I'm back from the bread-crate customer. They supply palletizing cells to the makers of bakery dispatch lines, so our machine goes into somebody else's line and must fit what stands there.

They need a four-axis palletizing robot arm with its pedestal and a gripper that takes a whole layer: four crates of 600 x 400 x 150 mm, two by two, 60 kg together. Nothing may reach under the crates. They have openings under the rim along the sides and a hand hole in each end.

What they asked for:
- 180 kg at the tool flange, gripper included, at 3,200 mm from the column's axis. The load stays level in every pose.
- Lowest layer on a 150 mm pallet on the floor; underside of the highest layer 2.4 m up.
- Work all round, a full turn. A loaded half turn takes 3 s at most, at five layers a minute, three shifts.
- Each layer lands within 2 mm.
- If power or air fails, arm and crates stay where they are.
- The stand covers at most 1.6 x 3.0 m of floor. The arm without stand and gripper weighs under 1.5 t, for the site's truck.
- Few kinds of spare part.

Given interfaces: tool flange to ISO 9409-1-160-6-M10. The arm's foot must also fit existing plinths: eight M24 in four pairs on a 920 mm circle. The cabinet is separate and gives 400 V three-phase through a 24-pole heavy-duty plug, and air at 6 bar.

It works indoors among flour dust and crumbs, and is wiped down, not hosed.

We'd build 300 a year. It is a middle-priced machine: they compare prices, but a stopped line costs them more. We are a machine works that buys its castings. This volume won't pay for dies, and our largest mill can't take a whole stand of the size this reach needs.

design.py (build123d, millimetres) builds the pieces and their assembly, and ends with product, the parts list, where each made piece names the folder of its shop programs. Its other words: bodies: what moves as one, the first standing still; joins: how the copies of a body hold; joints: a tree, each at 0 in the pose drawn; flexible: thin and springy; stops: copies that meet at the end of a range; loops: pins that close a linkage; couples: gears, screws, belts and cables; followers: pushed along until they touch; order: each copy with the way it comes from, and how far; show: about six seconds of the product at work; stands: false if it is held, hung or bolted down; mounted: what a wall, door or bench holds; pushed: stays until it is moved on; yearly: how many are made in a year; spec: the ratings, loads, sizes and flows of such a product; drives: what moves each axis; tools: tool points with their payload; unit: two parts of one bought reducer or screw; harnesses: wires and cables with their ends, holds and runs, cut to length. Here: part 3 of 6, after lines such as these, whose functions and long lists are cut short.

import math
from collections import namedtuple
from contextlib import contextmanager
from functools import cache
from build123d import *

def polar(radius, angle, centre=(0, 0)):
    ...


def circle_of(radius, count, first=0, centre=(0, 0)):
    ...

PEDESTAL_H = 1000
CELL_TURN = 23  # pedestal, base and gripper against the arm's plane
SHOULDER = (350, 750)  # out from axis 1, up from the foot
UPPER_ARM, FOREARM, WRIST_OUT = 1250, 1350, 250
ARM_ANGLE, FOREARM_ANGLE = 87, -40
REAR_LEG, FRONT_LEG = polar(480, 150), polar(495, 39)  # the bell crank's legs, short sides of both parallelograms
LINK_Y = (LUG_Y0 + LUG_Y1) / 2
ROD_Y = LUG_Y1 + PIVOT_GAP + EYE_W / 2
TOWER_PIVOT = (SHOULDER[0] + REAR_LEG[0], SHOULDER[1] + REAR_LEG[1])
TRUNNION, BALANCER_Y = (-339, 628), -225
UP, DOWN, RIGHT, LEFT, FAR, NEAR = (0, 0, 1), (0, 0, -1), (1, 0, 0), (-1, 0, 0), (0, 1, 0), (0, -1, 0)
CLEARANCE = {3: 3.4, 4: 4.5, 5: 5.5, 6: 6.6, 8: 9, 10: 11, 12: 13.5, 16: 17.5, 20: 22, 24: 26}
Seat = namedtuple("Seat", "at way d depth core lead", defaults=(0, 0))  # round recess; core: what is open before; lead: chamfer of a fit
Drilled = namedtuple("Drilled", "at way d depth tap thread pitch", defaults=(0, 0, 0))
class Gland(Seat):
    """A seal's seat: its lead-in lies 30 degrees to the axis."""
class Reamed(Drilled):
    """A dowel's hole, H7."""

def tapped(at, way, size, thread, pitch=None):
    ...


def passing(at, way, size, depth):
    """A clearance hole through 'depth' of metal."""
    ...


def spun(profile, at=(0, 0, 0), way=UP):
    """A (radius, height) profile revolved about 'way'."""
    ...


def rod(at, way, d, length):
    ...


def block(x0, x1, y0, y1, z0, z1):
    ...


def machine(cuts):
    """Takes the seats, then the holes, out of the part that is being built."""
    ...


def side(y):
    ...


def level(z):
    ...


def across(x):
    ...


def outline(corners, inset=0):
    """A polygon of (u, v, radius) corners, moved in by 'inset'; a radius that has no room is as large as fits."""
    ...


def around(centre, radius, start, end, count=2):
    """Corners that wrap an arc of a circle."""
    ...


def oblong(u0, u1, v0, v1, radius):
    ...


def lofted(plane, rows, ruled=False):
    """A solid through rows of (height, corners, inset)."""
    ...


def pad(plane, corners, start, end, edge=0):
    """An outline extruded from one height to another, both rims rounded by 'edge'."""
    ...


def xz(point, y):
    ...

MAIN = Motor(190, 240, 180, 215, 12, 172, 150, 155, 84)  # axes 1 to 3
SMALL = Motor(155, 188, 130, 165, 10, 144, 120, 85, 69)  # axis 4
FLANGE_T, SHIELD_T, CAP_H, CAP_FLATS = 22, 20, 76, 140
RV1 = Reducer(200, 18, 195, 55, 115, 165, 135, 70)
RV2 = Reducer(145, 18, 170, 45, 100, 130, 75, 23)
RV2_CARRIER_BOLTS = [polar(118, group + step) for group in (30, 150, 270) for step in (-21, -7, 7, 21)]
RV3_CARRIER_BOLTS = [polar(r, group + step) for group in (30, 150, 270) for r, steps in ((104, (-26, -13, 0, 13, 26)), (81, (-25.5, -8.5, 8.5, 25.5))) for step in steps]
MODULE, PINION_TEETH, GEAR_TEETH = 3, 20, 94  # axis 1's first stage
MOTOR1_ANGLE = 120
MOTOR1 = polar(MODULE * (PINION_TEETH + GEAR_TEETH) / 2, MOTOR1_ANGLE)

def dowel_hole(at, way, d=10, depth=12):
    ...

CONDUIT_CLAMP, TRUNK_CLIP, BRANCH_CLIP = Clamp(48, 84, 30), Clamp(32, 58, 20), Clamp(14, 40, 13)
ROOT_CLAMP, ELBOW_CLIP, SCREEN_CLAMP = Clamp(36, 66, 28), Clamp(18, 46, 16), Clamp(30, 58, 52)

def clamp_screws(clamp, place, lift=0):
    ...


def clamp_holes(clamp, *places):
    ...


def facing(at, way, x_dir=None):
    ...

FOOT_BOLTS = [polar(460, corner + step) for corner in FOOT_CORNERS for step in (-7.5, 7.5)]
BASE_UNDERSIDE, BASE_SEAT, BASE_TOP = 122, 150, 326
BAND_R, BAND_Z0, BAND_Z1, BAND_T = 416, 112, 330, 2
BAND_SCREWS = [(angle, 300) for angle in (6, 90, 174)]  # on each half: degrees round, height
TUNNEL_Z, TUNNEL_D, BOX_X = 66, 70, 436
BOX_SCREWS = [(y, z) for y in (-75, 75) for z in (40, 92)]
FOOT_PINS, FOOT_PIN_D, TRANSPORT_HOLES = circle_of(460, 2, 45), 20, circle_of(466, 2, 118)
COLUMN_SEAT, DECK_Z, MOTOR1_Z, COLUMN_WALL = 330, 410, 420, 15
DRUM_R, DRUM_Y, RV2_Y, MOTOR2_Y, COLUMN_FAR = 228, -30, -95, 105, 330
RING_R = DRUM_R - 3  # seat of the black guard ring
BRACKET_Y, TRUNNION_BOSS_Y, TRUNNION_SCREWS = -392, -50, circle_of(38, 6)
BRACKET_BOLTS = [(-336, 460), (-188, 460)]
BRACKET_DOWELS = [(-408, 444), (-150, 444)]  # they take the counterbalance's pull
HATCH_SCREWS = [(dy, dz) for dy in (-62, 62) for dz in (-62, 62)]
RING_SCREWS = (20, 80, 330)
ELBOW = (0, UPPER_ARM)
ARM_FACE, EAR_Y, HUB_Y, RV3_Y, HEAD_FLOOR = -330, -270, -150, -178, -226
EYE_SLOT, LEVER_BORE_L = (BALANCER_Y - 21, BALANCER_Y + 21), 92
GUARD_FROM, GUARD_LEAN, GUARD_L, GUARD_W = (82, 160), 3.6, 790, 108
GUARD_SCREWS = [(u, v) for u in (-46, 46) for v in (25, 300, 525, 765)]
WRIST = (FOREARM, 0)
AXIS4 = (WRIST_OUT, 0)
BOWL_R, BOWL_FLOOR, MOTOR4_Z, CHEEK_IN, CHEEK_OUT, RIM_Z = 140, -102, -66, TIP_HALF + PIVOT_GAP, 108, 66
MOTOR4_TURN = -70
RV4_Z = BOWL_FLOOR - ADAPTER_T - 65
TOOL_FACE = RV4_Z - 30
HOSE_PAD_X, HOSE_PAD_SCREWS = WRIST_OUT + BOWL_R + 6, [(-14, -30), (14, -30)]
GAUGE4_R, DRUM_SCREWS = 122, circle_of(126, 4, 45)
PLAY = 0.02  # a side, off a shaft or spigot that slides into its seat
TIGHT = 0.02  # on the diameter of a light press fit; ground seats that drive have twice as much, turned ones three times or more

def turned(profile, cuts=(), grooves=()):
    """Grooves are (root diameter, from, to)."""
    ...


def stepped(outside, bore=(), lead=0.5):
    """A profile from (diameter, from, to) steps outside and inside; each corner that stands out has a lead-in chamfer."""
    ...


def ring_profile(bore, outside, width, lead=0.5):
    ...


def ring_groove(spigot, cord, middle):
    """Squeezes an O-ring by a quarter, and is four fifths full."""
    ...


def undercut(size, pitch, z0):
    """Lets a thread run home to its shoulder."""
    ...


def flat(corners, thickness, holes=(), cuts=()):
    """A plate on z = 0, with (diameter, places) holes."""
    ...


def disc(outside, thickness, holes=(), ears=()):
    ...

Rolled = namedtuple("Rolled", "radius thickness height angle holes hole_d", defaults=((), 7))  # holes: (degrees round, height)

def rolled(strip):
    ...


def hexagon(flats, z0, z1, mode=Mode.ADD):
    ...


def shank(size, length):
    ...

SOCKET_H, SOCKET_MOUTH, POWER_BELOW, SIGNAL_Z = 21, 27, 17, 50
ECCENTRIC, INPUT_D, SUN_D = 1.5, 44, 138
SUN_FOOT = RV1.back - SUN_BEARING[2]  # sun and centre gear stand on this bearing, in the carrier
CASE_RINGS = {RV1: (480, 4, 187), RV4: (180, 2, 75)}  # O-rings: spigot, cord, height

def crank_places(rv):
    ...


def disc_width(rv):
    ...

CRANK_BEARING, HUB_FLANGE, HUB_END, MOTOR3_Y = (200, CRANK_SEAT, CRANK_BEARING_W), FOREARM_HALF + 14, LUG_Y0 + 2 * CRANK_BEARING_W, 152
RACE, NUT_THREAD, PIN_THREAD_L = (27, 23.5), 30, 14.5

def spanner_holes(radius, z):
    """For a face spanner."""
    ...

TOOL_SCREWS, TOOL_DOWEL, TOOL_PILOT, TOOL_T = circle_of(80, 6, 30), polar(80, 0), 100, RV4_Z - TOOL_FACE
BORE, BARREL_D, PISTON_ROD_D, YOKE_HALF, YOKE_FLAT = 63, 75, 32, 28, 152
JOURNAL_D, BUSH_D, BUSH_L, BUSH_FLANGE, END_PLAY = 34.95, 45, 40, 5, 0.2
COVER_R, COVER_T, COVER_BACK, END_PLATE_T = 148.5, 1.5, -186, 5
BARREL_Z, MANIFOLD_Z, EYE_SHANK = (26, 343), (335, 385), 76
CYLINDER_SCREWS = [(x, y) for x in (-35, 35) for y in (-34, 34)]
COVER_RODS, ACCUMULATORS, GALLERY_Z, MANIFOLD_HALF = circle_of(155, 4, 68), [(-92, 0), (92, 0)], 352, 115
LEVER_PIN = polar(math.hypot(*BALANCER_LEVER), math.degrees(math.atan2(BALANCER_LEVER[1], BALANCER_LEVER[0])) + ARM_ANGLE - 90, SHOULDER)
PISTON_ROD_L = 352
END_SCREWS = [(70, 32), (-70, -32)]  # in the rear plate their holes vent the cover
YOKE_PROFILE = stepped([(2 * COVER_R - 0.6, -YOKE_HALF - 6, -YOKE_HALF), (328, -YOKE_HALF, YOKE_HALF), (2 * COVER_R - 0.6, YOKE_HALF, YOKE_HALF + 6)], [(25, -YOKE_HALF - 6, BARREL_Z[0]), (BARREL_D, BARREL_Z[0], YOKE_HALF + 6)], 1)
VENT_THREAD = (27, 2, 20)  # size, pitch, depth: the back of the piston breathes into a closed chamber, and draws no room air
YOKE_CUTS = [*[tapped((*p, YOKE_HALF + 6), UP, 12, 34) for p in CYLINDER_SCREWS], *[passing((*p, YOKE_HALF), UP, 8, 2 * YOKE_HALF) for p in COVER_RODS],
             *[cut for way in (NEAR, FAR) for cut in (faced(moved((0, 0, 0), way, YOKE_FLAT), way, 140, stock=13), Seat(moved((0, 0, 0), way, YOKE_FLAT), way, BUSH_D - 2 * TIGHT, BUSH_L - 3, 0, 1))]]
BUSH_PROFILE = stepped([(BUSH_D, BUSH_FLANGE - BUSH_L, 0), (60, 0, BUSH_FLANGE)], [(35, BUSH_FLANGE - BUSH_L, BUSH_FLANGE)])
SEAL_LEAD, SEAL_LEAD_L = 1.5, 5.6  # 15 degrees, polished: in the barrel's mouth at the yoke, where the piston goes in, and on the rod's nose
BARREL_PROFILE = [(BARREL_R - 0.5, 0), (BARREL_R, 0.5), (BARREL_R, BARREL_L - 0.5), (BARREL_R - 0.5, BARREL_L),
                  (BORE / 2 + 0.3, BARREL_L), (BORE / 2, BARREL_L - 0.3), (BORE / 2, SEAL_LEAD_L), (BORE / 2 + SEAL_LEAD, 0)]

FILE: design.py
PISTON_L, PISTON_GROOVE, PISTON_THREAD_L = 50, (54, 21, 29), 40
# The galleries end in a chamber that the rod seal passes without touching. The bush follows the seal, closes its groove, and runs in oil
CHAMBER_D, ROD_BUSH_D, ROD_BUSH_Z, ROD_SEAL, GLAND_FLOOR = 48, 45, (360, 370), (PISTON_ROD_D, 42, 7), 379
PISTON_PROFILE = stepped([(BORE - 0.1, 0, PISTON_L)], [(0, 0, 6), (22, 6, PISTON_L)])  # its hole is blind, so no oil passes along the thread
ROD_BUSH_PROFILE = ring_profile(PISTON_ROD_D + 0.06, ROD_BUSH_D + 3 * TIGHT, ROD_BUSH_Z[1] - ROD_BUSH_Z[0])
ROD_UNDERCUTS = {-1: [undercut(24, 2, -4)], 1: [undercut(24, 2, PISTON_ROD_L)]}
PISTON_ROD_R = PISTON_ROD_D / 2 - 0.03
PISTON_ROD_PROFILE = [(11, -36), (12, -35), (12, 0), (PISTON_ROD_R - 1, 0), (PISTON_ROD_R, 1), (PISTON_ROD_R, PISTON_ROD_L - SEAL_LEAD_L), (PISTON_ROD_R - SEAL_LEAD, PISTON_ROD_L),
                      (12, PISTON_ROD_L), (12, PISTON_ROD_L + 31), (11, PISTON_ROD_L + 32), (0, PISTON_ROD_L + 32), (0, -36)]
MANIFOLD_PLAN = oblong(-MANIFOLD_HALF, MANIFOLD_HALF, -52, 52, 20)
PORTS = {piece: Drilled(at, way, 10.5, depth, 12, 13, 1.5) for piece, at, way, depth in (
    ("Pressure gauge", (-MANIFOLD_HALF, 0, GALLERY_Z + 1), LEFT, 96), ("Filling valve", (MANIFOLD_HALF, 0, GALLERY_Z + 1), RIGHT, 96),
    ("Relief valve", (-64, 52, GALLERY_Z + 1), FAR, 52), ("Drain valve", (72, 0, MANIFOLD_Z[1]), UP, 32))}
MANIFOLD_CUTS = [Seat((0, 0, MANIFOLD_Z[0]), DOWN, BARREL_D, 8, 0, 1), Seat((0, 0, BARREL_Z[1]), DOWN, 70, 2.4), Seat((0, 0, BARREL_Z[1] + 2.4), DOWN, CHAMBER_D, ROD_BUSH_Z[0] - BARREL_Z[1] - 2.4),
                 Seat((0, 0, ROD_BUSH_Z[0]), DOWN, ROD_BUSH_D, ROD_BUSH_Z[1] - ROD_BUSH_Z[0], 0, 0.5), Gland((0, 0, ROD_BUSH_Z[1]), DOWN, ROD_SEAL[1], GLAND_FLOOR - ROD_BUSH_Z[1], 0, 1),
                 Seat((0, 0, GLAND_FLOOR), DOWN, PISTON_ROD_D + 0.5, MANIFOLD_Z[1] - GLAND_FLOOR + 1),
                 *[tapped((*p, MANIFOLD_Z[0]), DOWN, 18, 18, 1.5) for p in ACCUMULATORS], *[tapped((*p, MANIFOLD_Z[1]), UP, 6, 14) for p in END_SCREWS],
                 *[cut for p in CYLINDER_SCREWS for cut in (Seat((*p, MANIFOLD_Z[1]), UP, 29, 20, 13), passing((*p, MANIFOLD_Z[1]), UP, 12, 50))],
                 *PORTS.values()]
# The eye turns on a sealed spherical roller bearing, which aligns itself and floats on its pin: it stays 3 clear of each cast cheek, and 34 kN are 0.57 of its static rating
EYE_BEARING, ROD_END_R, ROD_END_T = (30, 62, 25), 45, 36
# The pin's bolt, tightened to 150 N m, seats it on the floor of its bore; its head stays 0.5 clear of the outer cheek
EYE_SHOULDER, LEVER_PIN_D, LEVER_PIN_L = (ROD_END_T - EYE_BEARING[2]) / 2, EYE_BEARING[0] - 0.01, LEVER_BORE_L + 0.5
ROD_END_SIDE = [*around((0, 0), ROD_END_R, -50, 230, 4), (-18, -44, 20), (-18, -EYE_SHANK, 2), (18, -EYE_SHANK, 2), (18, -44, 20)]
ROD_END_CUTS = [Seat((0, 0, ROD_END_T), UP, EYE_BEARING[1] - TIGHT, ROD_END_T - EYE_SHOULDER, 0, 0.5), Seat((0, 0, EYE_SHOULDER), UP, 56, EYE_SHOULDER + 1),
                tapped((0, -EYE_SHANK, ROD_END_T / 2), NEAR, 24, 35, 2)._replace(depth=38)]
LEVER_PIN_PROFILE = stepped([(58, -6, 0), (LEVER_PIN_D, 0, LEVER_PIN_L)], [(CLEARANCE[16], -6, LEVER_PIN_L)])
BRACKET_T = 25
BRACKET_SIDE = [(-446, 424, 8), (-108, 424, 8), (-322, 724, 16), (-382, 724, 16)]
BOLT_POCKET, BRACKET_HOLE = (42, 6, 8), (-298, 474)  # the pocket's width, depth and corner radius; a jacking screw in the hole lifts the bracket off its dowels
BRACKET_CUTS = [Seat((*TRUNNION, BRACKET_T), UP, 40, BRACKET_T + 0.5, 36, 1), *[Seat((*p, BRACKET_T), UP, BOLT_POCKET[0] - 1, BOLT_POCKET[1], 22) for p in BRACKET_BOLTS]]
BRACKET_JIG = [*[Reamed((*p, 0), DOWN, 16, 17) for p in BRACKET_DOWELS], tapped((*BRACKET_HOLE, BRACKET_T), UP, 10, BRACKET_T + 3)]
FRONT_COVER = Rolled(COVER_R, COVER_T, MANIFOLD_Z[1] - YOKE_HALF, 359.6, [(angle, GALLERY_Z - YOKE_HALF) for angle in (90, 270)], 36)  # holes over gauge and filling valve
REAR_COVER = Rolled(COVER_R, COVER_T, -YOKE_HALF - COVER_BACK, 359.6)
# Both trunnions go in from the yoke's side, up to a collar. A nut draws the outer one against the bracket, six screws the inner one against the column
OUTER_COLLAR, INNER_COLLAR = (gap - YOKE_FLAT - BUSH_FLANGE - END_PLAY for gap in (BALANCER_Y - BRACKET_Y, TRUNNION_BOSS_Y - BALANCER_Y))
TRUNNION_NUT_T, TRUNNION_THREAD_L = 10, 10.5
TRUNNION_TAIL = -BRACKET_T - TRUNNION_NUT_T
OUTER_TRUNNION = stepped([(NUT_THREAD, TRUNNION_TAIL, 3 - BRACKET_T), (40 - PLAY, 3 - BRACKET_T, 0), (70, 0, OUTER_COLLAR), (JOURNAL_D, OUTER_COLLAR, OUTER_COLLAR + BUSH_L)], (), 1)
INNER_TRUNNION = stepped([(40 - PLAY, -30, 0), (96, 0, INNER_COLLAR), (JOURNAL_D, INNER_COLLAR, INNER_COLLAR + BUSH_L)], (), 1)
OUTER_TRUNNION_JIG = [Drilled((35, 0, OUTER_COLLAR / 2), RIGHT, 5, 6)]  # for a hook spanner
INNER_TRUNNION_CUTS = [cut for p in TRUNNION_SCREWS for cut in (Seat((*p, INNER_COLLAR), UP, 14, 9, 9), passing((*p, INNER_COLLAR), UP, 8, INNER_COLLAR))]
TRUNNION_NUT_PROFILE, TRUNNION_NUT_JIG = ring_profile(NUT_THREAD - 1.5, 70, TRUNNION_NUT_T), spanner_holes(25, TRUNNION_NUT_T)


def make_yoke():
    return turned(YOKE_PROFILE, [Seat((0, 0, -YOKE_HALF - 6), DOWN, VENT_THREAD[0], VENT_THREAD[2]), *YOKE_CUTS])


def make_trunnion_bush():
    return turned(BUSH_PROFILE)


def make_trunnion(profile, cuts):
    return turned(profile, cuts)


def make_trunnion_nut():
    return turned(TRUNNION_NUT_PROFILE, [Seat((0, 0, TRUNNION_NUT_T), UP, NUT_THREAD, TRUNNION_NUT_T), *TRUNNION_NUT_JIG])


def make_barrel():
    return turned(BARREL_PROFILE)


def make_piston():
    return turned(PISTON_PROFILE, [Seat((0, 0, PISTON_L), UP, 24, PISTON_THREAD_L)], [PISTON_GROOVE])


def make_piston_rod():
    return turned(PISTON_ROD_PROFILE, grooves=ROD_UNDERCUTS[-1] + ROD_UNDERCUTS[1])


def make_rod_bush():
    return turned(ROD_BUSH_PROFILE)


def make_manifold():
    with BuildPart() as manifold:
        add(pad(level, MANIFOLD_PLAN, *MANIFOLD_Z))
        machine(MANIFOLD_CUTS)
    return manifold.part


def make_rod_end():
    return flat(ROD_END_SIDE, ROD_END_T, cuts=ROD_END_CUTS)


def make_lever_pin():
    return turned(LEVER_PIN_PROFILE)


def make_balancer_bracket():
    width, depth, corner = BOLT_POCKET
    with BuildPart() as bracket:
        add(flat(BRACKET_SIDE, BRACKET_T, [(36, [TRUNNION]), (CLEARANCE[20], BRACKET_BOLTS)], BRACKET_CUTS + BRACKET_JIG))
        with BuildSketch(level(BRACKET_T)):
            with Locations(*BRACKET_BOLTS):
                RectangleRounded(width, width, corner)
        extrude(amount=-depth, mode=Mode.SUBTRACT)
    return bracket.part


def make_cover_tube(strip):
    return rolled(strip)


def make_end_plate():
    return disc(2 * (COVER_R + COVER_T) + 4, END_PLATE_T, [(42, [(0, 0)]), (CLEARANCE[8], COVER_RODS), (CLEARANCE[6], END_SCREWS), (30, [PORTS["Drain valve"].at[:2]])], [(24, COVER_RODS)])


def make_accumulator():
    with BuildPart() as vessel:
        add(rod((0, 0, 16), UP, 100, 150))
        fillet(vessel.edges().filter_by(GeomType.CIRCLE), 36)
        add(spun([*shank(18, 12), (13, 0), (13, 18), (0, 18)]))
    return vessel.part


def make_air_chamber():
    with BuildPart() as vessel:
        add(rod((0, 0, 8), UP, 110, 126))
        fillet(vessel.edges().filter_by(GeomType.CIRCLE), 16)
        add(spun([*shank(VENT_THREAD[0], 16), (18, 0), (18, 8), (0, 8)]))
        hexagon(24, 134, 144)
    return vessel.part


# ---------------------------------------------------------------- guards, clamps, connection box
BAND = Rolled(BAND_R, BAND_T, BAND_Z1 - BAND_Z0, 179.8, [(angle, z - BAND_Z0) for angle, z in BAND_SCREWS])
RING_Y, RING_SEAM = -31, 280

SHOULDER_RING = Rolled(RING_R + 0.2, 2, 57, 359.6, [((angle - RING_SEAM) % 360, 11) for angle in RING_SCREWS])
SHEET_T, CLAMP_FOOT, CLAMP_W = 2, 8, 25
BOX_DEPTH, BOX_HALF, BOX_Z, BOX_T, BOX_LIP = 182, 215, (16, 148), 3, 22
BOX_FRONT = BOX_X + BOX_DEPTH
HOOD_SCREWS = [(x, y) for x in (BOX_X + 14, BOX_FRONT - 14) for y in (-190, 190)]
BOARD, BOARD_T, BOARD_AT, STANDOFF_H = (120, 110), 1.6, (BOX_X + BOX_DEPTH / 2, -152), 10
BOARD_HOLES = [(x, y) for x in (-55, 55) for y in (-50, 50)]
PLUG_Z, PLUG_SCREWS = 76, [(y, z) for y in (-65, 65) for z in (-16, 16)]
DATA_SOCKET, VALVE_SOCKET, AIR_UNION = (-120, 110), (115, 76), (160, 76)
BOX_HOLES = {"back": [(TUNNEL_D, [(0, TUNNEL_Z)]), (CLEARANCE[8], BOX_SCREWS)], "front": [(20.2, [DATA_SOCKET]), (16.2, [VALVE_SOCKET, AIR_UNION])]}
PLUG_WINDOW, PLUG_FLANGE, PLUG_CLINCH_HOLE = (108, 35), (140, 43), 5.4  # a bulkhead housing of size 24 B: four M4 at 130 x 32
AT_SCREEN_CLAMP = facing((BOX_FRONT - 80, 0, BOX_Z[0] + BOX_T), UP, FAR)  # on a bare patch of the floor
EARTH_STUD, CLINCH_HOLE, HOOD_GAP, GASKET_T = (BOX_FRONT - 60, 150), 6.4, 2.5, 4
BOX_JIG = [*[Drilled((*p, BOX_Z[1]), UP, CLINCH_HOLE, 4) for p in HOOD_SCREWS], *[Drilled((BOX_FRONT, y, PLUG_Z + z), RIGHT, PLUG_CLINCH_HOLE, 4) for y, z in PLUG_SCREWS],
           Drilled((*EARTH_STUD, BOX_Z[0]), DOWN, 6, 4), *[passing(tuple(at.position), DOWN, 6, BOX_T) for at in clamp_screws(SCREEN_CLAMP, AT_SCREEN_CLAMP, -BOX_T)],
           *[Drilled((BOARD_AT[0] + x, BOARD_AT[1] + y, BOX_Z[0]), DOWN, 4.2, 4) for x, y in BOARD_HOLES]]


def make_band_half():
    return rolled(BAND)


def make_shoulder_ring():
    return rolled(SHOULDER_RING)


def make_hose_guard():
    return flat(oblong(-GUARD_W / 2, GUARD_W / 2, 0, GUARD_L, 5), SHEET_T, [(7, GUARD_SCREWS)])


def make_hatch():
    return flat(oblong(-75, 75, -75, 75, 14), SHEET_T, [(7, HATCH_SCREWS)])


def clamp_outline(clamp):
    r, foot = clamp.bore / 2 + 7, clamp.span / 2 + 8
    return [(-foot, 0, 2), (foot, 0, 2), (foot, CLAMP_FOOT, 2), (r, CLAMP_FOOT, 2), *around((0, clamp.height), r, 0, 180), (-r, CLAMP_FOOT, 2), (-foot, CLAMP_FOOT, 2)]


def clamp_cuts(clamp):
    return [passing((s * clamp.span / 2, 0, CLAMP_W / 2), NEAR, 6, CLAMP_FOOT) for s in (-1, 1)]


def make_clamp(clamp):
    return flat(clamp_outline(clamp), CLAMP_W, [(clamp.bore, [(0, clamp.height)])], clamp_cuts(clamp))


def folded(plane, path, thickness, start, end):
    """Sheet bent at right angles along a path of its outer corners, which turns left; the inner radius is one thickness."""
    with BuildPart() as sheet:
        with BuildSketch(plane(start)):
            with BuildLine():
                FilletPolyline(*path, radius=2 * thickness)
                offset(amount=thickness, side=Side.LEFT)
            make_face()
        extrude(amount=end - start, dir=plane(1).origin)
    return sheet.part


BOX_PATH = [(BOX_X + BOX_LIP, BOX_Z[1]), (BOX_X, BOX_Z[1]), (BOX_X, BOX_Z[0]), (BOX_FRONT, BOX_Z[0]), (BOX_FRONT, BOX_Z[1]), (BOX_FRONT - BOX_LIP, BOX_Z[1])]
HOOD_PATH = [(BOX_HALF + 2.5, BOX_Z[0]), (BOX_HALF + 2.5, BOX_Z[1] + SHEET_T), (-BOX_HALF - 2.5, BOX_Z[1] + SHEET_T), (-BOX_HALF - 2.5, BOX_Z[0])]


def make_connection_box():
    with BuildPart() as box:
        add(folded(side, BOX_PATH, BOX_T, 2 - BOX_HALF, BOX_HALF - 2))
        for wall, x in (("back", BOX_X), ("front", BOX_FRONT - BOX_T)):
            add([rod((x, *p), RIGHT, d, BOX_T) for d, places in BOX_HOLES[wall] for p in places], mode=Mode.SUBTRACT)
        with Locations((BOX_FRONT, 0, PLUG_Z)):
            Box(10, *PLUG_WINDOW, mode=Mode.SUBTRACT)
        machine(BOX_JIG)
    return box.part


def make_box_hood():
    with BuildPart() as hood:
        add(folded(across, HOOD_PATH, SHEET_T, BOX_X + 0.5, BOX_FRONT))
        add([rod((*p, BOX_Z[1] - 1), UP, 6, 5) for p in HOOD_SCREWS], mode=Mode.SUBTRACT)
    return hood.part


def make_box_gasket():
    return flat(oblong(BOX_X + 0.5, BOX_FRONT, BOX_Z[0], BOX_Z[1] - SHEET_T, 3), GASKET_T)


def make_clinch_nut(size, hole, outside):
    return turned(stepped([(hole, -0.9, 0), (outside, 0, 2)], [(size, -0.9, 2)], 0.1))


def make_resolver_board():
    return flat(oblong(-BOARD[0] / 2, BOARD[0] / 2, -BOARD[1] / 2, BOARD[1] / 2, 2), BOARD_T, [(3.2, BOARD_HOLES)])


def make_motor_connector():
    """Size 24 B housing, with the hood and locking levers of the cabinet's cable."""
    length, half = PLUG_FLANGE[0] / 2, PLUG_FLANGE[1] / 2
    with BuildPart() as plug:
        add(pad(level, oblong(-length, length, -half, half, 4), 0, 5))
        add(pad(level, oblong(-58, 58, 1 - half, half - 1, 6), 5, 29))
        add(lofted(level, [(29, oblong(-60, 60, -half, half, 6), 0), (75, oblong(-60, 60, -half, half, 6), 0.5), (125, oblong(-60, 20, -half, half, 10), 1)], True))
        add([pad(across, [(-half - 5, 14, 4), (half + 5, 14, 4), (half + 5, 56, 8), (-half - 5, 56, 8)], x, x + 8) for x in (-44, 36)])
        add(rod((-20, 0, 125), UP, 40, 24))
        add([rod((*p, 0), UP, CLEARANCE[4], 5) for p in PLUG_SCREWS], mode=Mode.SUBTRACT)
    return plug.part


def make_panel_socket(size, d, height):
    return turned([*shank(size, 12), (d / 2, 0), (d / 2, 5), (d / 2 - 3, 5), (d / 2 - 3, height), (d / 2 - 5, height), (d / 2 - 5, 8), (0, 8)])


# ---------------------------------------------------------------- pedestal
TOP_HALF, TOP_T, TUBE, TUBE_WALL, TUBE_R, LEG_SPLAY, SOLE_T = 580, 25, 200, 8, 16, 35, 20
# The welded frame is too large for the mill. Its top plate is milled loose, laid into four beds of resin and, once these have set, screwed down from below
SKIM, SKIM_R, SKIM_HALF = 1, 506, 448
CHOCK_T, CORNER_T, CORNER_SCREWS, CORNER_HOLE_D = 3, 25, [(330, 200), (265, 265), (200, 330)], 24
FRAME_X, FRAME_Y = TOP_HALF - TUBE, TOP_HALF - TUBE - 8  # inside the beams
CORNER_EDGE = [(290, 150, 20), (150, 290, 20)]
HAND_HOLE = oblong(-170, 370, -140, 140, 60)  # to the cable clamp and the drain plug under the base
TOP_Z = PEDESTAL_H + SKIM - TOP_T - CHOCK_T
LEG_RISE = TOP_Z - SOLE_T
LEG_L = LEG_RISE / math.cos(math.radians(LEG_SPLAY))
LEG_TOP_Y = TOP_HALF - TUBE / 2 / math.cos(math.radians(LEG_SPLAY))
SOLE_Y = LEG_TOP_Y + LEG_RISE * math.tan(math.radians(LEG_SPLAY))
SIDE_BEAM_HALF = 2 * LEG_TOP_Y - TOP_HALF + TUBE / 2 * math.tan(math.radians(LEG_SPLAY))
PLATE_BOLTS = [(sx * x, sy * y) for x, y in CORNER_SCREWS for sx in (-1, 1) for sy in (-1, 1)]
TOP_CUTS = [*[tapped((*p, TOP_T - SKIM), UP, 24, TOP_T + 6) for p in FOOT_BOLTS], *[Reamed((*p, TOP_T - SKIM), UP, FOOT_PIN_D, TOP_T + 2) for p in FOOT_PINS],
            *[tapped((*p, TOP_T - SKIM), UP, 20, TOP_T + 5) for p in PLATE_BOLTS]]
LEG, SIDE_BEAM, FRONT_BEAM = (LEG_L, -LEG_SPLAY, -LEG_SPLAY), (2 * SIDE_BEAM_HALF, LEG_SPLAY, -LEG_SPLAY), (2 * (TOP_HALF - TUBE), 0, 0)  # length, mitres


def pedestal_blank():
    with BuildPart() as plate:
        add(flat(oblong(-TOP_HALF, TOP_HALF, -TOP_HALF, TOP_HALF, 6), TOP_T))
        add(pad(level, HAND_HOLE, 0, TOP_T), mode=Mode.SUBTRACT)
    return plate.part


def make_pedestal_plate():
    with BuildPart() as plate:
        add(pedestal_blank())
        with BuildSketch(level(TOP_T)) as seat:
            Circle(SKIM_R)
            Rectangle(2 * TOP_HALF, 2 * SKIM_HALF, mode=Mode.INTERSECT)
            fillet(seat.vertices().filter_by(lambda corner: abs(corner.Y) > 1), 50)
        extrude(amount=-SKIM, mode=Mode.SUBTRACT)
        machine(TOP_CUTS)
    return plate.part


def corner_outline(x, y, radius):
    return [(x, y, radius), (x, CORNER_EDGE[0][1], radius), *CORNER_EDGE, (CORNER_EDGE[1][0], y, radius)]


def make_corner_plate():
    return flat(corner_outline(FRAME_X, FRAME_Y, 3), CORNER_T, [(CORNER_HOLE_D, CORNER_SCREWS)])


def make_chock():
    """Foam plugs keep the resin from screws, foot bolts and dowel."""
    return flat(corner_outline(460, 460, 20), CHOCK_T, [(30, [*CORNER_SCREWS, *FOOT_BOLTS[:2], FOOT_PINS[0]])])


def make_pedestal_sole():
    return flat(oblong(-680, 680, -160, 160, 20), SOLE_T, [(26, [(x, y) for x in (-635, 0, 635) for y in (-110, 110)])])  # anchor holes


def make_box_tube(length, start, end):
    with BuildPart() as tube:
        with BuildSketch(level(-TUBE)):
            RectangleRounded(TUBE, TUBE, TUBE_R)
            RectangleRounded(TUBE - 2 * TUBE_WALL, TUBE - 2 * TUBE_WALL, TUBE_R - TUBE_WALL, mode=Mode.SUBTRACT)
        extrude(amount=length + 2 * TUBE)
        split(bisect_by=Plane((0, 0, 0), z_dir=xz(polar(1, 90 + start), 0)))
        split(bisect_by=Plane((0, 0, length), z_dir=xz(polar(1, 90 + end), 0)), keep=Keep.BOTTOM)
    return tube.part


# ---------------------------------------------------------------- crate gripper: z = 0 is the tool's face
# It is drawn shut on a layer of four crates of 600 x 400 x 150, which hang by their rims: nothing reaches under them, so a layer is seated on the stack before it is let go.
# Three hooks hold each crate by its side: their noses enter the openings under the rim, their barbs stand behind it, and their heels prop the wall 100 lower.
# A ledge of the paddle enters the hand hole in its end. The gripper sinks by 8 to free the barbs.
# A brake stop of axis 1 pulls a layer of 60 kg sideways with 900 N. Across, that is 150 N m on each hook shaft, whose two toggles are past dead centre and hold 400;
# along, each cylinder's spring-applied rod lock holds 1400 N. Neither needs air. Clamp 1 closes on two datum feet, and clamp 2 pushes the layer against it.
PROFILE_W, PROFILE_H, CORE_HOLES = 45, 90, [(0, -22.5), (0, 22.5)]
GRIPPER_HUB_H, GRIPPER_PLATE_T = 60, 15
FRAME_TOP = -GRIPPER_HUB_H - GRIPPER_PLATE_T
FRAME_BOTTOM = FRAME_TOP - PROFILE_H
CROSS_HALF, CROSS_X, LONG_HALF, LONG_Y = 450, (-360, -200, 200, 360), 780, 127.5
PLATE_FIXINGS = [(x, y) for x in CROSS_X[1:3] for y in (-70, 70)]
HOOK_Y, RAIL_T, BLOCK_H, BLOCK_SCREWS, HOOK_SHAFT_D, HOOK_SHAFT_HALF = 375, 10, 22, (-20, 20), 20, 640
HOOK_Z = FRAME_BOTTOM - RAIL_T - BLOCK_H
HOOKS_X, PADS_X, HOOK_T, PAD_T, RAIL_HALF = (-560, -310, -45, 45, 310, 560), (-450, -180, 180, 450), 12, 3, 600
CRATE_SIDE, CRATE_END, CRATE_RIM_T, CRATE_EDGE_Z, BARB_H = 400, 600, 15, -360, 6  # the layer's faces; the rim, and its lower edge
PAD_OUT, PAD_FLANGE, PAD_HALF = 30, 38, 22  # the pad's back lies outboard of the shaft, and its flange is welded under it
PAD_BEND = -HOOK_SHAFT_D / 2 - 2 * PAD_T
ACTUATOR_SCREWS = [(RAIL_HALF - 18, y) for y in (-16, 16)]
CRATE_SENSORS = {s: (s * 510, -20) for s in (-1, 1)}  # each looks down on the rim of one crate
BOW_Y, BOW_T = (185, 405), 20
CYLINDER_X, CYLINDER_L, CYLINDER_H, SLIDE_X, CARRIAGE_X, CARRIAGE_T, UPRIGHT_T = 420, 200, 64, 632, 648, 20, 12
# Profile rails and long runner blocks of size 25, to ISO 12090-1, take the paddle's moment of 175 N m; the cylinder only pulls
GUIDE_RAIL_X, GUIDE_RAIL_Z, GUIDE_RAIL_W, GUIDE_RAIL_H, GUIDE_RAIL_SEAT = (555, 775), FRAME_TOP + PROFILE_H / 4, 23, 22, 13
GUIDE_RAIL_SCREWS = [(x, 0) for x in range(575, 775, 60)]
RUNNER_X, RUNNER_L, RUNNER_W, RUNNER_H = 622, 104, 48, 40
RUNNER_SCREWS = [(RUNNER_X + x, y) for x in (-25, 25) for y in (-17.5, 17.5)]
CARRIAGE_HALF = LONG_Y + PROFILE_W / 2 + RUNNER_H
DATUM_FEET, DATUM_H = [(y, FRAME_TOP - 5) for y in (-70, 70)], 30  # on the carriage; they meet the shelf's edge
CYLINDER_FIXINGS = [(x, y) for x in (460, 600) for y in (-38, 38)]
SHELF_FIXINGS = [(x, y) for x in (460, 600) for y in (-LONG_Y, LONG_Y)]
SLIDE_SCREWS, UPRIGHT_SCREWS, PADDLE_X, PADDLE_SCREWS = [(-28, FRAME_TOP + 32), (28, FRAME_TOP + 32)], (-106, -190), 612, (-380, -440)
PADDLE_T, PADDLE_FOOT, LINING_T, LEDGE_T, LEDGE_REACH = 4, -458, 8, 5, 35
PAN_Z, PAN_R, PAN_POSTS = 45, 315, [(x, y) for x in (-240, 240) for y in (-LONG_Y, LONG_Y)]
PAN_WALL = Rolled(PAN_R - SHEET_T, SHEET_T, 55, 359.8)
# Hose and valve cable cross axis 4 in the pan: round a drum on the wrist, through a U-turn, and back along the pan's wall to a clamp and a hole in its floor
PAN_TOP, PAN_HOLE, PAN_HOLE_D = PAN_Z + SHEET_T, polar(270, 62), TUNNEL_D
PAN_CLIP = Rot(0, 0, 92) * Pos(283, 0, PAN_TOP)
DRUM_WALL = Rolled(195, SHEET_T, 50, 359.7)  # a plain band
HOSE_BRACKET_T, HOSE_BRACKET_HALF, HOSE_BRACKET_Z, HOSE_BRACKET_CLIP = 4, 26, -80, 222
HOSE_BRACKET_PATH = [(HOSE_PAD_X, -18), (HOSE_PAD_X, HOSE_BRACKET_Z), (WRIST_OUT + HOSE_BRACKET_CLIP + 32, HOSE_BRACKET_Z)]
DRUM_CLIP = facing((WRIST_OUT + HOSE_BRACKET_CLIP, 0, HOSE_BRACKET_Z), DOWN, RIGHT)
ISLAND_X, ISLAND_SCREWS, HOSE_CLIP_X, HOSE_CLIP_Y = 60, [(x, y) for x, (_, y) in zip((110, -110), CORE_HOLES)], 430, 370
HUB_DOWELS = circle_of(80, 2)
GRIPPER_HUB_PROFILE = stepped([(198, -GRIPPER_HUB_H, 0), (TOOL_PILOT - 2 * PLAY, 0, 6)], [(130, -GRIPPER_HUB_H, -10), (80, -10, 6)], 1)
GRIPPER_HUB_CUTS = [*[passing((*p, 0), UP, 10, GRIPPER_HUB_H) for p in TOOL_SCREWS], dowel_hole((*TOOL_DOWEL, 0), UP)]
GRIPPER_HUB_JIG = [Reamed((*p, -GRIPPER_HUB_H), DOWN, 10, 13) for p in HUB_DOWELS]
# Profiles lie along z, 45 wide in x and 90 high in y
CROSS_JIG = [*[tapped((0, PROFILE_H / 2, s * z), FAR, 8, 18) for z in (70, LONG_Y, *BOW_Y) for s in (-1, 1)],
             *[tapped((0, -PROFILE_H / 2, s * HOOK_Y + dz), NEAR, 6, 13) for dz in BLOCK_SCREWS for s in (-1, 1)],
             *clamp_holes(BRANCH_CLIP, *[facing((0, PROFILE_H / 2, s * HOSE_CLIP_Y), FAR, UP) for s in (-1, 1)]),
             *[tapped((*p, s * CROSS_HALF), (0, 0, s), 10, 22) for p in CORE_HOLES for s in (-1, 1)]]
LONG_JIG = [*clamp_holes(BRANCH_CLIP, facing((0, PROFILE_H / 2, HOSE_CLIP_X), FAR, UP)),
            *[passing((0, s * PROFILE_H / 2, z), (0, s, 0), 8, 40) for z in CROSS_X for s in (-1, 1)], *[tapped((0, PROFILE_H / 2, z), FAR, 8, 16) for z in (-240, 240)],
            *[tapped((0, -PROFILE_H / 2, s * z), NEAR, 8, 17) for z in (460, 600) for s in (-1, 1)]]
RAIL_JIG = [*[tapped((s * x, y, RAIL_T), UP, 6, RAIL_T + 2) for x, y in ACTUATOR_SCREWS for s in (-1, 1)], *[passing((x, y, RAIL_T), UP, 6, RAIL_T) for x in CROSS_X[::3] for y in BLOCK_SCREWS],
            *[tapped((*p, RAIL_T), UP, 12, RAIL_T + 2, 1) for p in CRATE_SENSORS.values()]]
BLOCK_CUTS = [passing((x, BLOCK_H, 10), FAR, 6, BLOCK_H) for x in BLOCK_SCREWS]
BOW_CUTS = [passing((y, 0, BOW_T / 2), NEAR, 8, 12) for y in BOW_Y]
CARRIAGE_JIG = [*[tapped((s * CARRIAGE_HALF, z, CARRIAGE_T / 2), (s, 0, 0), 10, 22) for z in UPRIGHT_SCREWS for s in (-1, 1)], *[passing((*p, CARRIAGE_T), UP, 10, CARRIAGE_T) for p in SLIDE_SCREWS],
                *[tapped((*p, 0), DOWN, 8, CARRIAGE_T + 3) for p in DATUM_FEET]]
GRIPPER_PLATE_JIG = [*[passing((*p, GRIPPER_PLATE_T), UP, 8, GRIPPER_PLATE_T) for p in PLATE_FIXINGS], *[Reamed((*p, GRIPPER_PLATE_T), UP, 10, 10) for p in HUB_DOWELS]]
POST_D, POST_WALL, POST_L, HOOK_FLAT = 20, 5, PAN_Z - FRAME_TOP - PROFILE_H, 3
UPRIGHT_JIG = [*[tapped((PADDLE_X, z, UPRIGHT_T / 2), LEFT, 6, 14) for z in PADDLE_SCREWS], *[passing((x, GUIDE_RAIL_Z + z, UPRIGHT_T), UP, 6, UPRIGHT_T) for x, z in RUNNER_SCREWS]]
PROFILE_ROOMS = [*[(x0, x1, -9.5, 9.5) for x0, x1 in ((-19.5, -10.5), (-7.5, 7.5), (10.5, 19.5))], *[(x, x + 11, y, y + 7) for x in (-19.5, 8.5) for y in (-42, 35)]]


def profile_outline():
    """A 45 x 90 extrusion with two 10 mm T-slots in each side."""
    w = PROFILE_W / 2
    half = [(w, -PROFILE_H / 2), *[(w - depth, y + dy) for _, y in CORE_HOLES for depth, dy in ((0, -5), (4, -5), (4, -10), (12, -10), (12, 10), (4, 10), (4, 5), (0, 5))], (w, PROFILE_H / 2)]
    return half + [(-x, -y) for x, y in half]


def make_profile(half, cuts):
    with BuildPart() as profile:
        with BuildSketch():
            Polygon(*profile_outline(), align=None)
            with Locations(*CORE_HOLES):
                Circle(4, mode=Mode.SUBTRACT)
            for x0, x1, y0, y1 in PROFILE_ROOMS:
                with Locations((x0, y0)):
                    Rectangle(x1 - x0, y1 - y0, align=Align.MIN, mode=Mode.SUBTRACT)
        extrude(amount=half, both=True)
        machine(cuts)
    return profile.part


def make_slot_nut():
    """z = 0 bears on the lips of the slot."""
    with BuildPart() as nut:
        add([block(-10, 10, -9.5, 9.5, -5, 0), block(-10, 10, -4.8, 4.8, 0, 3.5)])
        Hole(3)
    return nut.part


def make_gripper_hub():
    return turned(GRIPPER_HUB_PROFILE, GRIPPER_HUB_CUTS + GRIPPER_HUB_JIG)


def make_gripper_plate():
    return flat(oblong(-224, 224, -102, 102, 10), GRIPPER_PLATE_T, [(116, [(0, 0)]), (70, circle_of(140, 2)), (CLEARANCE[10], TOOL_SCREWS)], GRIPPER_PLATE_JIG)


def make_perforated_beam():
    return flat(oblong(-390, 390, -PROFILE_H / 2, PROFILE_H / 2 + 4, 6), 8, [(60, [(x, 0) for x in (-285, -140, -70, 0, 70, 140, 285)]), (CLEARANCE[10], [(x, y) for x in CROSS_X for _, y in CORE_HOLES])])


def make_hook_rail():
    return flat(oblong(-RAIL_HALF, RAIL_HALF, -32, 32, 4), RAIL_T, cuts=RAIL_JIG)


def make_bearing_half():
    with BuildPart() as half:
        with BuildSketch():
            Rectangle(58, BLOCK_H, align=(Align.CENTER, Align.MIN))
            Circle(HOOK_SHAFT_D / 2 + 0.15, mode=Mode.SUBTRACT)
        extrude(amount=20)
        machine(BLOCK_CUTS)
    return half.part


def make_hook_shaft():
    with BuildPart() as shaft:
        Cylinder(HOOK_SHAFT_D / 2, 2 * HOOK_SHAFT_HALF, rotation=(0, 90, 0))
        for s in (-1, 1):  # driving flats
            with Locations((s * HOOK_SHAFT_HALF, 0, HOOK_SHAFT_D / 2)):
                Box(2 * (HOOK_SHAFT_HALF - RAIL_HALF), HOOK_SHAFT_D, 2 * HOOK_FLAT, mode=Mode.SUBTRACT)
    return shaft.part


def make_hook():
    wall, edge = CRATE_SIDE - HOOK_Y + 0.5, CRATE_EDGE_Z - HOOK_Z
    barb = wall - CRATE_RIM_T - 1
    nose = [(wall, edge + 24, 4), (wall, edge, 2), (barb, edge, 2), (barb, edge + BARB_H, 2), (barb - 7, edge + BARB_H, 2), (barb - 13, edge - 3, 3), (barb - 5, edge - 11, 6), (40, edge - 15, 8)]
    heel = [(40, -250, 4), (wall, -252, 3), (wall, -268, 4)]
    return flat([*around((0, 0), 18, 50, 260, 3), (38, -34, 14), (40, edge + 40, 10), *nose, (48, -215, 12), *heel, (56, -276, 10), (68, -215, 30), (60, -185, 30), (62, -16, 34)],
                HOOK_T, [(HOOK_SHAFT_D + 0.3, [(0, 0)])])


def crate_pad_face(top):
    half = [(PAD_HALF, top + 10, 2), (PAD_HALF, -110, 12), (42, -125, 8), (42, -265, 12)]
    with BuildSketch() as blank:
        add(Face(outline([(-x, y, r) for x, y, r in half] + half[::-1])))
        split(bisect_by=side(top))
    return blank.face()


def make_crate_pad():
    with BuildPart() as plate:
        extrude(crate_pad_face(PAD_BEND), PAD_T, UP)
        add(folded(across, [(PAD_BEND - 4, 0), (-HOOK_SHAFT_D / 2, 0), (-HOOK_SHAFT_D / 2, PAD_FLANGE)], PAD_T, -PAD_HALF, PAD_HALF))
    return plate.part


def make_hose_bow():
    y0, y1 = BOW_Y
    return flat([(y0 - 14, 0, 2), (y0 + 40, 0, 2), (y0 + 42, 84, 40), (y1 - 90, 62, 110), (y1 - 46, 0, 2), (y1 + 14, 0, 2), (y1 + 14, 12, 2), (y1 - 14, 12, 2), (y1 - 66, 92, 140), (y0 + 12, 122, 60), (y0 + 12, 12, 2), (y0 - 14, 12, 2)], BOW_T, cuts=BOW_CUTS)


def make_cylinder_shelf():
    return flat(oblong(440, CARRIAGE_X - DATUM_H, -150, 150, 8), 10, [(CLEARANCE[8], CYLINDER_FIXINGS + SHELF_FIXINGS), (50, circle_of(70, 2, 90, (530, 0)))])


def make_clamp_carriage():
    half = [(CARRIAGE_HALF - 34, -162, 12), (CARRIAGE_HALF - 34, -202, 6), (CARRIAGE_HALF, -202, 3), (CARRIAGE_HALF, -88, 3), (90, -88, 8), (90, -14, 8)]
    return flat(half + [(-y, z, r) for y, z, r in half[::-1]], CARRIAGE_T, [(40, [(x, -120) for x in (-65, 0, 65)])], CARRIAGE_JIG)


def make_clamp_upright():
    x = CARRIAGE_X + CARRIAGE_T / 2
    return flat([(PADDLE_X, -452, 3), (662, -452, 12), (690, -190, 100), (690, -24, 14), (584, -24, 10), (560, -96, 40), (560, -170, 30), (PADDLE_X, -250, 60)], UPRIGHT_T,
                [(CLEARANCE[10], [(x, z) for z in UPRIGHT_SCREWS]), (36, [(605, -140), (645, -232)]), (22, [(644, z) for z in (-276, -312, -348)])], UPRIGHT_JIG)


def make_paddle():
    return flat(oblong(-330, 330, PADDLE_FOOT, -352, 40), PADDLE_T, [(7, [(s * (CARRIAGE_HALF + UPRIGHT_T / 2), z) for z in PADDLE_SCREWS for s in (-1, 1)])])


def make_paddle_ledge():
    root, tip = PADDLE_X - PADDLE_T, CRATE_END - LEDGE_REACH
    return flat([(root, -48, 2), (root, 48, 2), (tip, 38, 12), (tip, -38, 12)], LEDGE_T)


def make_paddle_lining():
    return flat(oblong(-310, 310, PADDLE_SCREWS[1] + 10, PADDLE_SCREWS[0] - 10, 2), LINING_T)


def make_pan_floor():
    return disc(2 * PAN_R + 4, SHEET_T, [(270, [(0, 0)]), (CLEARANCE[8], PAN_POSTS), (CLEARANCE[6], [tuple(at.position)[:2] for at in clamp_screws(BRANCH_CLIP, PAN_CLIP)]), (PAN_HOLE_D, [PAN_HOLE])])


def make_pan_wall():
    return rolled(PAN_WALL)


def make_pan_post():
    return disc(POST_D, POST_L, [(POST_D - 2 * POST_WALL, [(0, 0)])])


def make_drum_wall():
    return rolled(DRUM_WALL)


def make_drum_web():
    return disc(2 * (DRUM_WALL.radius + 4), SHEET_T, [(225, [(0, 0)]), (CLEARANCE[6], DRUM_SCREWS), (13, [(-GAUGE4_R, 0)])])


def make_hose_bracket():
    with BuildPart() as bracket:
        add(folded(side, HOSE_BRACKET_PATH, HOSE_BRACKET_T, -HOSE_BRACKET_HALF, HOSE_BRACKET_HALF))
        add([*[rod((HOSE_PAD_X, *p), RIGHT, CLEARANCE[6], HOSE_BRACKET_T) for p in HOSE_PAD_SCREWS],
             *[rod(at.position, UP, CLEARANCE[6], HOSE_BRACKET_T) for at in clamp_screws(BRANCH_CLIP, DRUM_CLIP)]], mode=Mode.SUBTRACT)
    return bracket.part


SENSOR_H = 24
CYLINDER_SWITCHES = [tapped((x, -34, FRAME_TOP + CYLINDER_H), UP, 8, 12, 1) for x in (515, 570)]  # on the crates, and open
ACTUATOR_SWITCH = tapped((RAIL_HALF + 6, 0, 118), LEFT, 8, 12, 1)  # on each shaft, one actuator's reports shut and the other's open
CYLINDER_CUTS = [*[tapped((x, y, FRAME_TOP), DOWN, 8, 14) for x, y in CYLINDER_FIXINGS], *CYLINDER_SWITCHES]
SLIDE_CUTS = [tapped((CARRIAGE_X, *p), RIGHT, 10, 16) for p in SLIDE_SCREWS]
CLAMP_STROKE, CLAMP_RESERVE = 75, 10  # the reserve is left when the linings bear on the crates
ROD_LOCK_X, ROD_LOCK_D, ROD_LOCK_H = 603, 30, 40


def make_clamp_cylinder():
    z = FRAME_TOP + CYLINDER_H / 2
    with BuildPart() as cylinder:
        add(pad(across, oblong(-50, 50, FRAME_TOP, FRAME_TOP + CYLINDER_H, 5), CYLINDER_X, CYLINDER_X + CYLINDER_L))
        add(rod((ROD_LOCK_X, 0, FRAME_TOP + CYLINDER_H), UP, ROD_LOCK_D, ROD_LOCK_H))
        add([rod((500 - CLAMP_RESERVE, 0, z), RIGHT, 50.1, CLAMP_STROKE + 20), rod((500, 0, z), RIGHT, 20.1, CYLINDER_L)], mode=Mode.SUBTRACT)
        machine(CYLINDER_CUTS)
    return cylinder.part


def make_clamp_slide():
    z = FRAME_TOP + CYLINDER_H / 2
    with BuildPart() as slide:
        add(pad(across, oblong(-45, 45, FRAME_TOP + 3, FRAME_TOP + CYLINDER_H - 3, 5), SLIDE_X, CARRIAGE_X))
        add([rod((SLIDE_X, 0, z), LEFT, 20, 130), rod((500, 0, z), RIGHT, 50, 20)])
        machine(SLIDE_CUTS)
    return slide.part


RUNNER_CUTS = [tapped((*p, RUNNER_H), UP, 6, 9) for p in RUNNER_SCREWS]


def guide_rail_bar(play=0):
    """z = 0 lies on the profile."""
    w = GUIDE_RAIL_W / 2 + play
    half = [(w, 0), (w, 7), (w - 3.5, 10), (w - 3.5, 13), (w, 16), (w, GUIDE_RAIL_H + play)]
    with BuildPart() as bar:
        with BuildSketch(across(GUIDE_RAIL_X[0])):
            Polygon(*half, *[(-y, z) for y, z in half[::-1]], align=None)
        extrude(amount=GUIDE_RAIL_X[1] - GUIDE_RAIL_X[0])
    return bar.part


def make_guide_rail():
    with BuildPart() as rail:
        add(guide_rail_bar())
        machine([cut for p in GUIDE_RAIL_SCREWS for cut in (Seat((*p, GUIDE_RAIL_H), UP, 11, GUIDE_RAIL_H - GUIDE_RAIL_SEAT), Drilled((*p, GUIDE_RAIL_H), UP, 7, GUIDE_RAIL_H))])
    return rail.part


def make_runner_block():
    with BuildPart() as runner:
        add(pad(across, oblong(-RUNNER_W / 2, RUNNER_W / 2, 5.5, RUNNER_H, 2), RUNNER_X - RUNNER_L / 2, RUNNER_X + RUNNER_L / 2))
        add(guide_rail_bar(PLAY), mode=Mode.SUBTRACT)
        machine(RUNNER_CUTS)
    return runner.part


def make_sensor(size, flats):
    """With its locknut, and a socket for an M8 plug."""
    with BuildPart() as sensor:
        add(spun([*shank(size, 10), (size / 2, SENSOR_H), (0, SENSOR_H)]))
        hexagon(flats, 0, 4)
    return sensor.part


def make_hook_actuator():
    """An upright cylinder that turns its hub through a toggle; its origin lies on the hook shaft."""
    foot = RAIL_T + BLOCK_H
    with BuildPart() as actuator:
        add(pad(level, oblong(RAIL_HALF + 2, RAIL_HALF + 52, -28, 28, 6), -32, 60))
        add(pad(level, oblong(RAIL_HALF + 6, RAIL_HALF + 48, -23, 23, 9), 60, 150))
        add(pad(level, oblong(RAIL_HALF + 2, RAIL_HALF + 52, -28, 28, 6), 150, 172))
        add(block(RAIL_HALF - 30, RAIL_HALF + 10, -26, 26, foot, foot + 12))
        add([rod((RAIL_HALF, 0, 0), RIGHT, 36.1, 48), *[rod((*p, foot), UP, CLEARANCE[6], 12) for p in ACTUATOR_SCREWS]], mode=Mode.SUBTRACT)
        machine([ACTUATOR_SWITCH])
    return actuator.part


def make_actuator_hub():
    with BuildPart() as hub:
        add(rod((RAIL_HALF, 0, 0), RIGHT, 36, 47.9))
        add(rod((RAIL_HALF, 0, 0), RIGHT, HOOK_SHAFT_D, 42) - block(0, 700, -20, 20, HOOK_SHAFT_D / 2 - HOOK_FLAT, 20), mode=Mode.SUBTRACT)
    return hub.part


ISLAND_PORTS, PORT_PAIR, INPUT_BESIDE = (-70, -20, 30), (-12, 12), 25  # each valve has two hose ports, and two sensor inputs beside it
LOCK_VALVE = (84, -15)


def make_valve_island():
    with BuildPart() as island:
        add(pad(level, oblong(-122, 122, -30, 30, 4), 0, 10))
        add(pad(level, oblong(-100, 100, -30, 30, 3), 10, 40))
        with Locations(*[(x, 0, 40) for x in ISLAND_PORTS]):
            Box(26, 56, 16, align=(Align.CENTER, Align.CENTER, Align.MIN))
        add([*[rod((x + INPUT_BESIDE, y, 40), UP, 8, 4) for x in ISLAND_PORTS for y in PORT_PAIR], rod((84, 16, 40), UP, 24, 26)])  # inputs, and the regulator's knob
        with Locations((*LOCK_VALVE, 40)):
            Box(26, 26, 16, align=(Align.CENTER, Align.CENTER, Align.MIN))
        add([rod((*p, 0), UP, CLEARANCE[6], 10) for p in ISLAND_SCREWS], mode=Mode.SUBTRACT)
    return island.part

# ---------------------------------------------------------------- where each link stands
CELL = Rot(0, 0, CELL_TURN)
ON_COLUMN = Pos(0, 0, PEDESTAL_H)
ON_BASE = ON_COLUMN * CELL
ON_ARM = ON_COLUMN * Pos(xz(SHOULDER, 0)) * Rot(0, 90 - ARM_ANGLE, 0)
ON_CRANK = Pos((ON_ARM * Pos(xz(ELBOW, 0))).position)
ON_FOREARM = ON_CRANK * Rot(0, -FOREARM_ANGLE, 0)
ON_WRIST = Pos((ON_FOREARM * Pos(xz(WRIST, 0))).position)
ON_LINK = ON_COLUMN * Pos(xz(TOWER_PIVOT, LINK_Y)) * Rot(0, 90 - ARM_ANGLE, 0)
ON_ROD = ON_CRANK * Pos(xz(FRONT_LEG, ROD_Y)) * Rot(0, -FOREARM_ANGLE, 0)
ON_TOOL = ON_WRIST * Pos(*AXIS4, TOOL_FACE) * CELL
ON_BALANCER = ON_COLUMN * Pos(xz(TRUNNION, BALANCER_Y)) * Rot(0, math.degrees(math.atan2(LEVER_PIN[0] - TRUNNION[0], LEVER_PIN[1] - TRUNNION[1])), 0)
ALONG_Y, FLIP = Rot(-90, 0, 0), Rot(180, 0, 0)
SIDES = [ON_TOOL, ON_TOOL * Rot(0, 0, 180)]  # the gripper's two like halves
AT_REDUCER = {1: ON_COLUMN * Pos(0, 0, BASE_SEAT), 2: ON_COLUMN * Pos(xz(SHOULDER, RV2_Y)) * ALONG_Y, 3: ON_FOREARM * Pos(0, RV3_Y, 0) * ALONG_Y, 4: ON_WRIST * Pos(*AXIS4, RV4_Z)}
AT_CARRIER = {1: ON_BASE * Pos(0, 0, BASE_SEAT), 2: ON_ARM * Pos(0, RV2_Y, 0) * ALONG_Y, 3: ON_ARM * Pos(xz(ELBOW, RV3_Y)) * ALONG_Y * Rot(0, 0, 180), 4: ON_TOOL * Pos(0, 0, TOOL_T)}
AT_MOTOR = {1: ON_COLUMN * Pos(*MOTOR1, MOTOR1_Z) * Rot(0, 0, MOTOR1_ANGLE), 2: ON_COLUMN * Pos(xz(SHOULDER, MOTOR2_Y)) * ALONG_Y * Rot(0, 0, 180),
            3: ON_FOREARM * Pos(0, MOTOR3_Y, 0) * ALONG_Y * Rot(0, 0, 90), 4: ON_WRIST * Pos(*AXIS4, MOTOR4_Z) * Rot(0, 0, MOTOR4_TURN)}
MOTORS = {1: MAIN, 2: MAIN, 3: MAIN, 4: SMALL}
IN_MESH = Rot(0, 0, MOTOR1_ANGLE + 180 / GEAR_TEETH)  # a gap of the centre gear faces the pinion
SOCKET_SWIVEL = {1: -55, 2: -90, 3: -90, 4: -90}


def socket_places(axis):
    """The power and the resolver socket of a motor."""
    motor = MOTORS[axis]
    back = FLANGE_T + motor.length
    return [AT_MOTOR[axis] * facing((flats / 2, 0, z), RIGHT, DOWN) * Rot(0, 0, SOCKET_SWIVEL[axis]) for flats, z in ((motor.flats, back - POWER_BELOW), (CAP_FLATS, back + SHIELD_T + SIGNAL_Z))]


# ---------------------------------------------------------------- the copies, in their order of assembly
PLACES, BODIES, JOINS, ORDER = {}, {"base": []}, [], []
BENCHES = [ORDER]


def spot(frame, *point):
    return [round(v, 3) for v in (frame * Pos(*point or (0, 0, 0))).position]


def heading(frame, way=UP):
    return [round(v, 6) for v in (frame * Pos(way)).position - frame.position]


def lifted(frame, z):
    return frame * Pos(0, 0, z)


def pattern(frame, points, z=0, turn=Pos()):
    return [frame * Pos(*p, z) * turn for p in points]


def place(piece, body, *frames):
    """Sets copies of a piece on a body, and gives their names."""
    known = PLACES.setdefault(piece, [])
    names = [f"{piece}-{len(known) + k + 1}" for k in range(len(frames))]
    known += frames
    BODIES.setdefault(body, []).extend(names)
    return names


def step(names, frame=Pos(), way=UP, travel=400, path=None):
    BENCHES[-1].append({"put": names, **({"path": [heading(frame, move) for move in path]} if path else {"from": heading(frame, way), "travel": travel})})


def put(piece, body, frame, way=UP, travel=400, path=None, **joined):
    """One copy, which comes from 'way' in its own frame; press=, glue= or weld= name what it is joined to."""
    name, = place(piece, body, frame)
    step([name], frame, way, travel, path)
    JOINS.extend([name, other, how] for how, others in joined.items() for other in ([others] if isinstance(others, str) else others))
    return name


def screws(piece, body, frames, path=None):
    """Like fasteners that stand parallel."""
    length = piece.rpartition("x")[2]
    step(place(piece, body, *frames), frames[0], UP, int(length) + 10 if length.isdigit() else 30, path)


def bearing(piece, frame, inner_body, outer_body, way=UP, travel=200):
    rings = place(f"{piece} inner", inner_body, frame) + place(f"{piece} outer", outer_body, frame)
    step(rings, frame, way, travel)
    return rings


@contextmanager
def aside(name, frame=Pos(), way=UP, travel=600, path=None):
    """What is put inside this block is built on a bench, and then fitted as one."""
    BENCHES.append([])
    yield
    steps = BENCHES.pop()
    BENCHES[-1].append({"group": name, "steps": steps})
    step([f"@{name}"], frame, way, travel, path)


def fit_clamp(piece, clamp, body, frame, path=None, sheet=0):
    name = put(piece, body, frame * Rot(90, 0, 0) * Pos(0, 0, -CLAMP_W / 2), FAR, 40, path)
    screws("Screw M6x20", body, clamp_screws(clamp, frame, CLAMP_FOOT))
    if sheet:
        screws("Nyloc nut M6", body, [at * FLIP for at in clamp_screws(clamp, frame, -sheet)])
    return {"by": name, "at": spot(frame, 0, 0, clamp.height), "along": heading(frame, FAR)}


def fit_dowels(piece, d, body, frames, into, travel=60):
    """A round dowel, and a diamond pin whose relief points at it."""
    first, second = frames
    put(piece, body, first, travel=travel, press=into)
    put(f"Diamond pin {d}", body, facing(second.position, second.z_axis.direction, first.position - second.position), travel=travel, press=into)


def fit_pedestal():
    halves = (CELL, CELL * Rot(0, 0, 180))
    with aside("pedestal"):  # welded upside down on a table, MAG fillets
        for k, half in enumerate(halves):
            with aside(f"trestle {k + 1}", half, NEAR):
                beam = put("Front beam", "base", half * facing((-FRAME_X, -FRAME_Y - TUBE / 2, TOP_Z - TUBE / 2), RIGHT, UP), LEFT)
                legs = [put("Pedestal leg", "base", half * facing((s * (FRAME_X + TUBE / 2), -LEG_TOP_Y, TOP_Z), (0, *polar(1, -90 - LEG_SPLAY)), (0, *polar(1, -LEG_SPLAY))), weld=beam) for s in (1, -1)]
                put("Pedestal sole", "base", half * Pos(0, -SOLE_Y, 0), DOWN, weld=legs)
            if k == 0:
                for n, frame in enumerate(halves):
                    put("Side beam", "base", frame * facing((FRAME_X + TUBE / 2, -SIDE_BEAM_HALF, TOP_Z - TUBE / 2), FAR, UP), LEFT, weld=[f"Pedestal leg-{1 + n}", f"Pedestal leg-{4 - n}"])
        for k, half in enumerate(halves):
            for n, frame in enumerate((lifted(half, TOP_Z) * FLIP, lifted(half, TOP_Z - CORNER_T))):
                put("Corner plate", "base", frame, weld=[f"Side beam-{k + 1}", f"Front beam-{(k + n) % 2 + 1}"])
    plate = put("Pedestal plate", "base", lifted(CELL, TOP_Z + CHOCK_T))
    chocks = place("Chock", "base", *[lifted(CELL, TOP_Z) * Rot(0, 0, angle) for angle in (-90, 0, 90, 180)])
    ORDER.insert(-1, {"put": chocks, "in_place": "poured"})
    JOINS.extend([chock, f"Corner plate-{k}", "glue"] for k, chock in enumerate(chocks, 1))
    for piece, z in (("Washer M20", TOP_Z - CORNER_T), ("Bolt M20x55", TOP_Z - CORNER_T - 3)):
        screws(piece, "base", pattern(CELL, PLATE_BOLTS, z, FLIP))
    fit_dowels("Foot dowel", FOOT_PIN_D, "base", pattern(ON_BASE, FOOT_PINS, -22), plate)


def fit_spigot_ring(spigot, cord, z, body, frame, way):
    put(f"O-ring {ring_groove(spigot, cord, z)[0]:g}x{cord}", body, lifted(frame, z), way, 80)


def fit_reducer(axis, rv, case_body, carrier_body):
    name, case, carrier = f"Reducer {axis}", AT_REDUCER[axis], AT_CARRIER[axis]
    parts = [*place(f"{name} case", case_body, case), *place(f"{name} seal", case_body, lifted(case, 9)),
             *place(f"{name} bearing", case_body, lifted(case, rv.discs_from - rv.gap - 1), lifted(case, rv.discs_to + 1)),
             *place(f"{name} carrier", carrier_body, carrier), *place(f"{name} crankshaft", carrier_body, *pattern(carrier, crank_places(rv))),
             *place(f"{name} disc", carrier_body, *[carrier * Pos(s * ECCENTRIC, 0, rv.discs_from + 0.5 + k * (disc_width(rv) + 1)) for k, s in enumerate((1, -1))])]
    if rv is RV1:  # the other input gears go in on their motors
        parts += place(f"{name} input", "centre gear", case * IN_MESH) + place(f"{name} input bearing", carrier_body, lifted(carrier, SUN_FOOT))
    step(parts, case, UP if rv is RV2 else DOWN)
    if rv in CASE_RINGS:
        fit_spigot_ring(*CASE_RINGS[rv], case_body, case, UP)


def fit_sockets(axis, body, path=None):
    for piece, frame in zip(("Power socket", "Resolver socket"), socket_places(axis)):
        step(place(piece, body, frame), AT_MOTOR[axis], RIGHT, path=path if piece == "Power socket" else None)
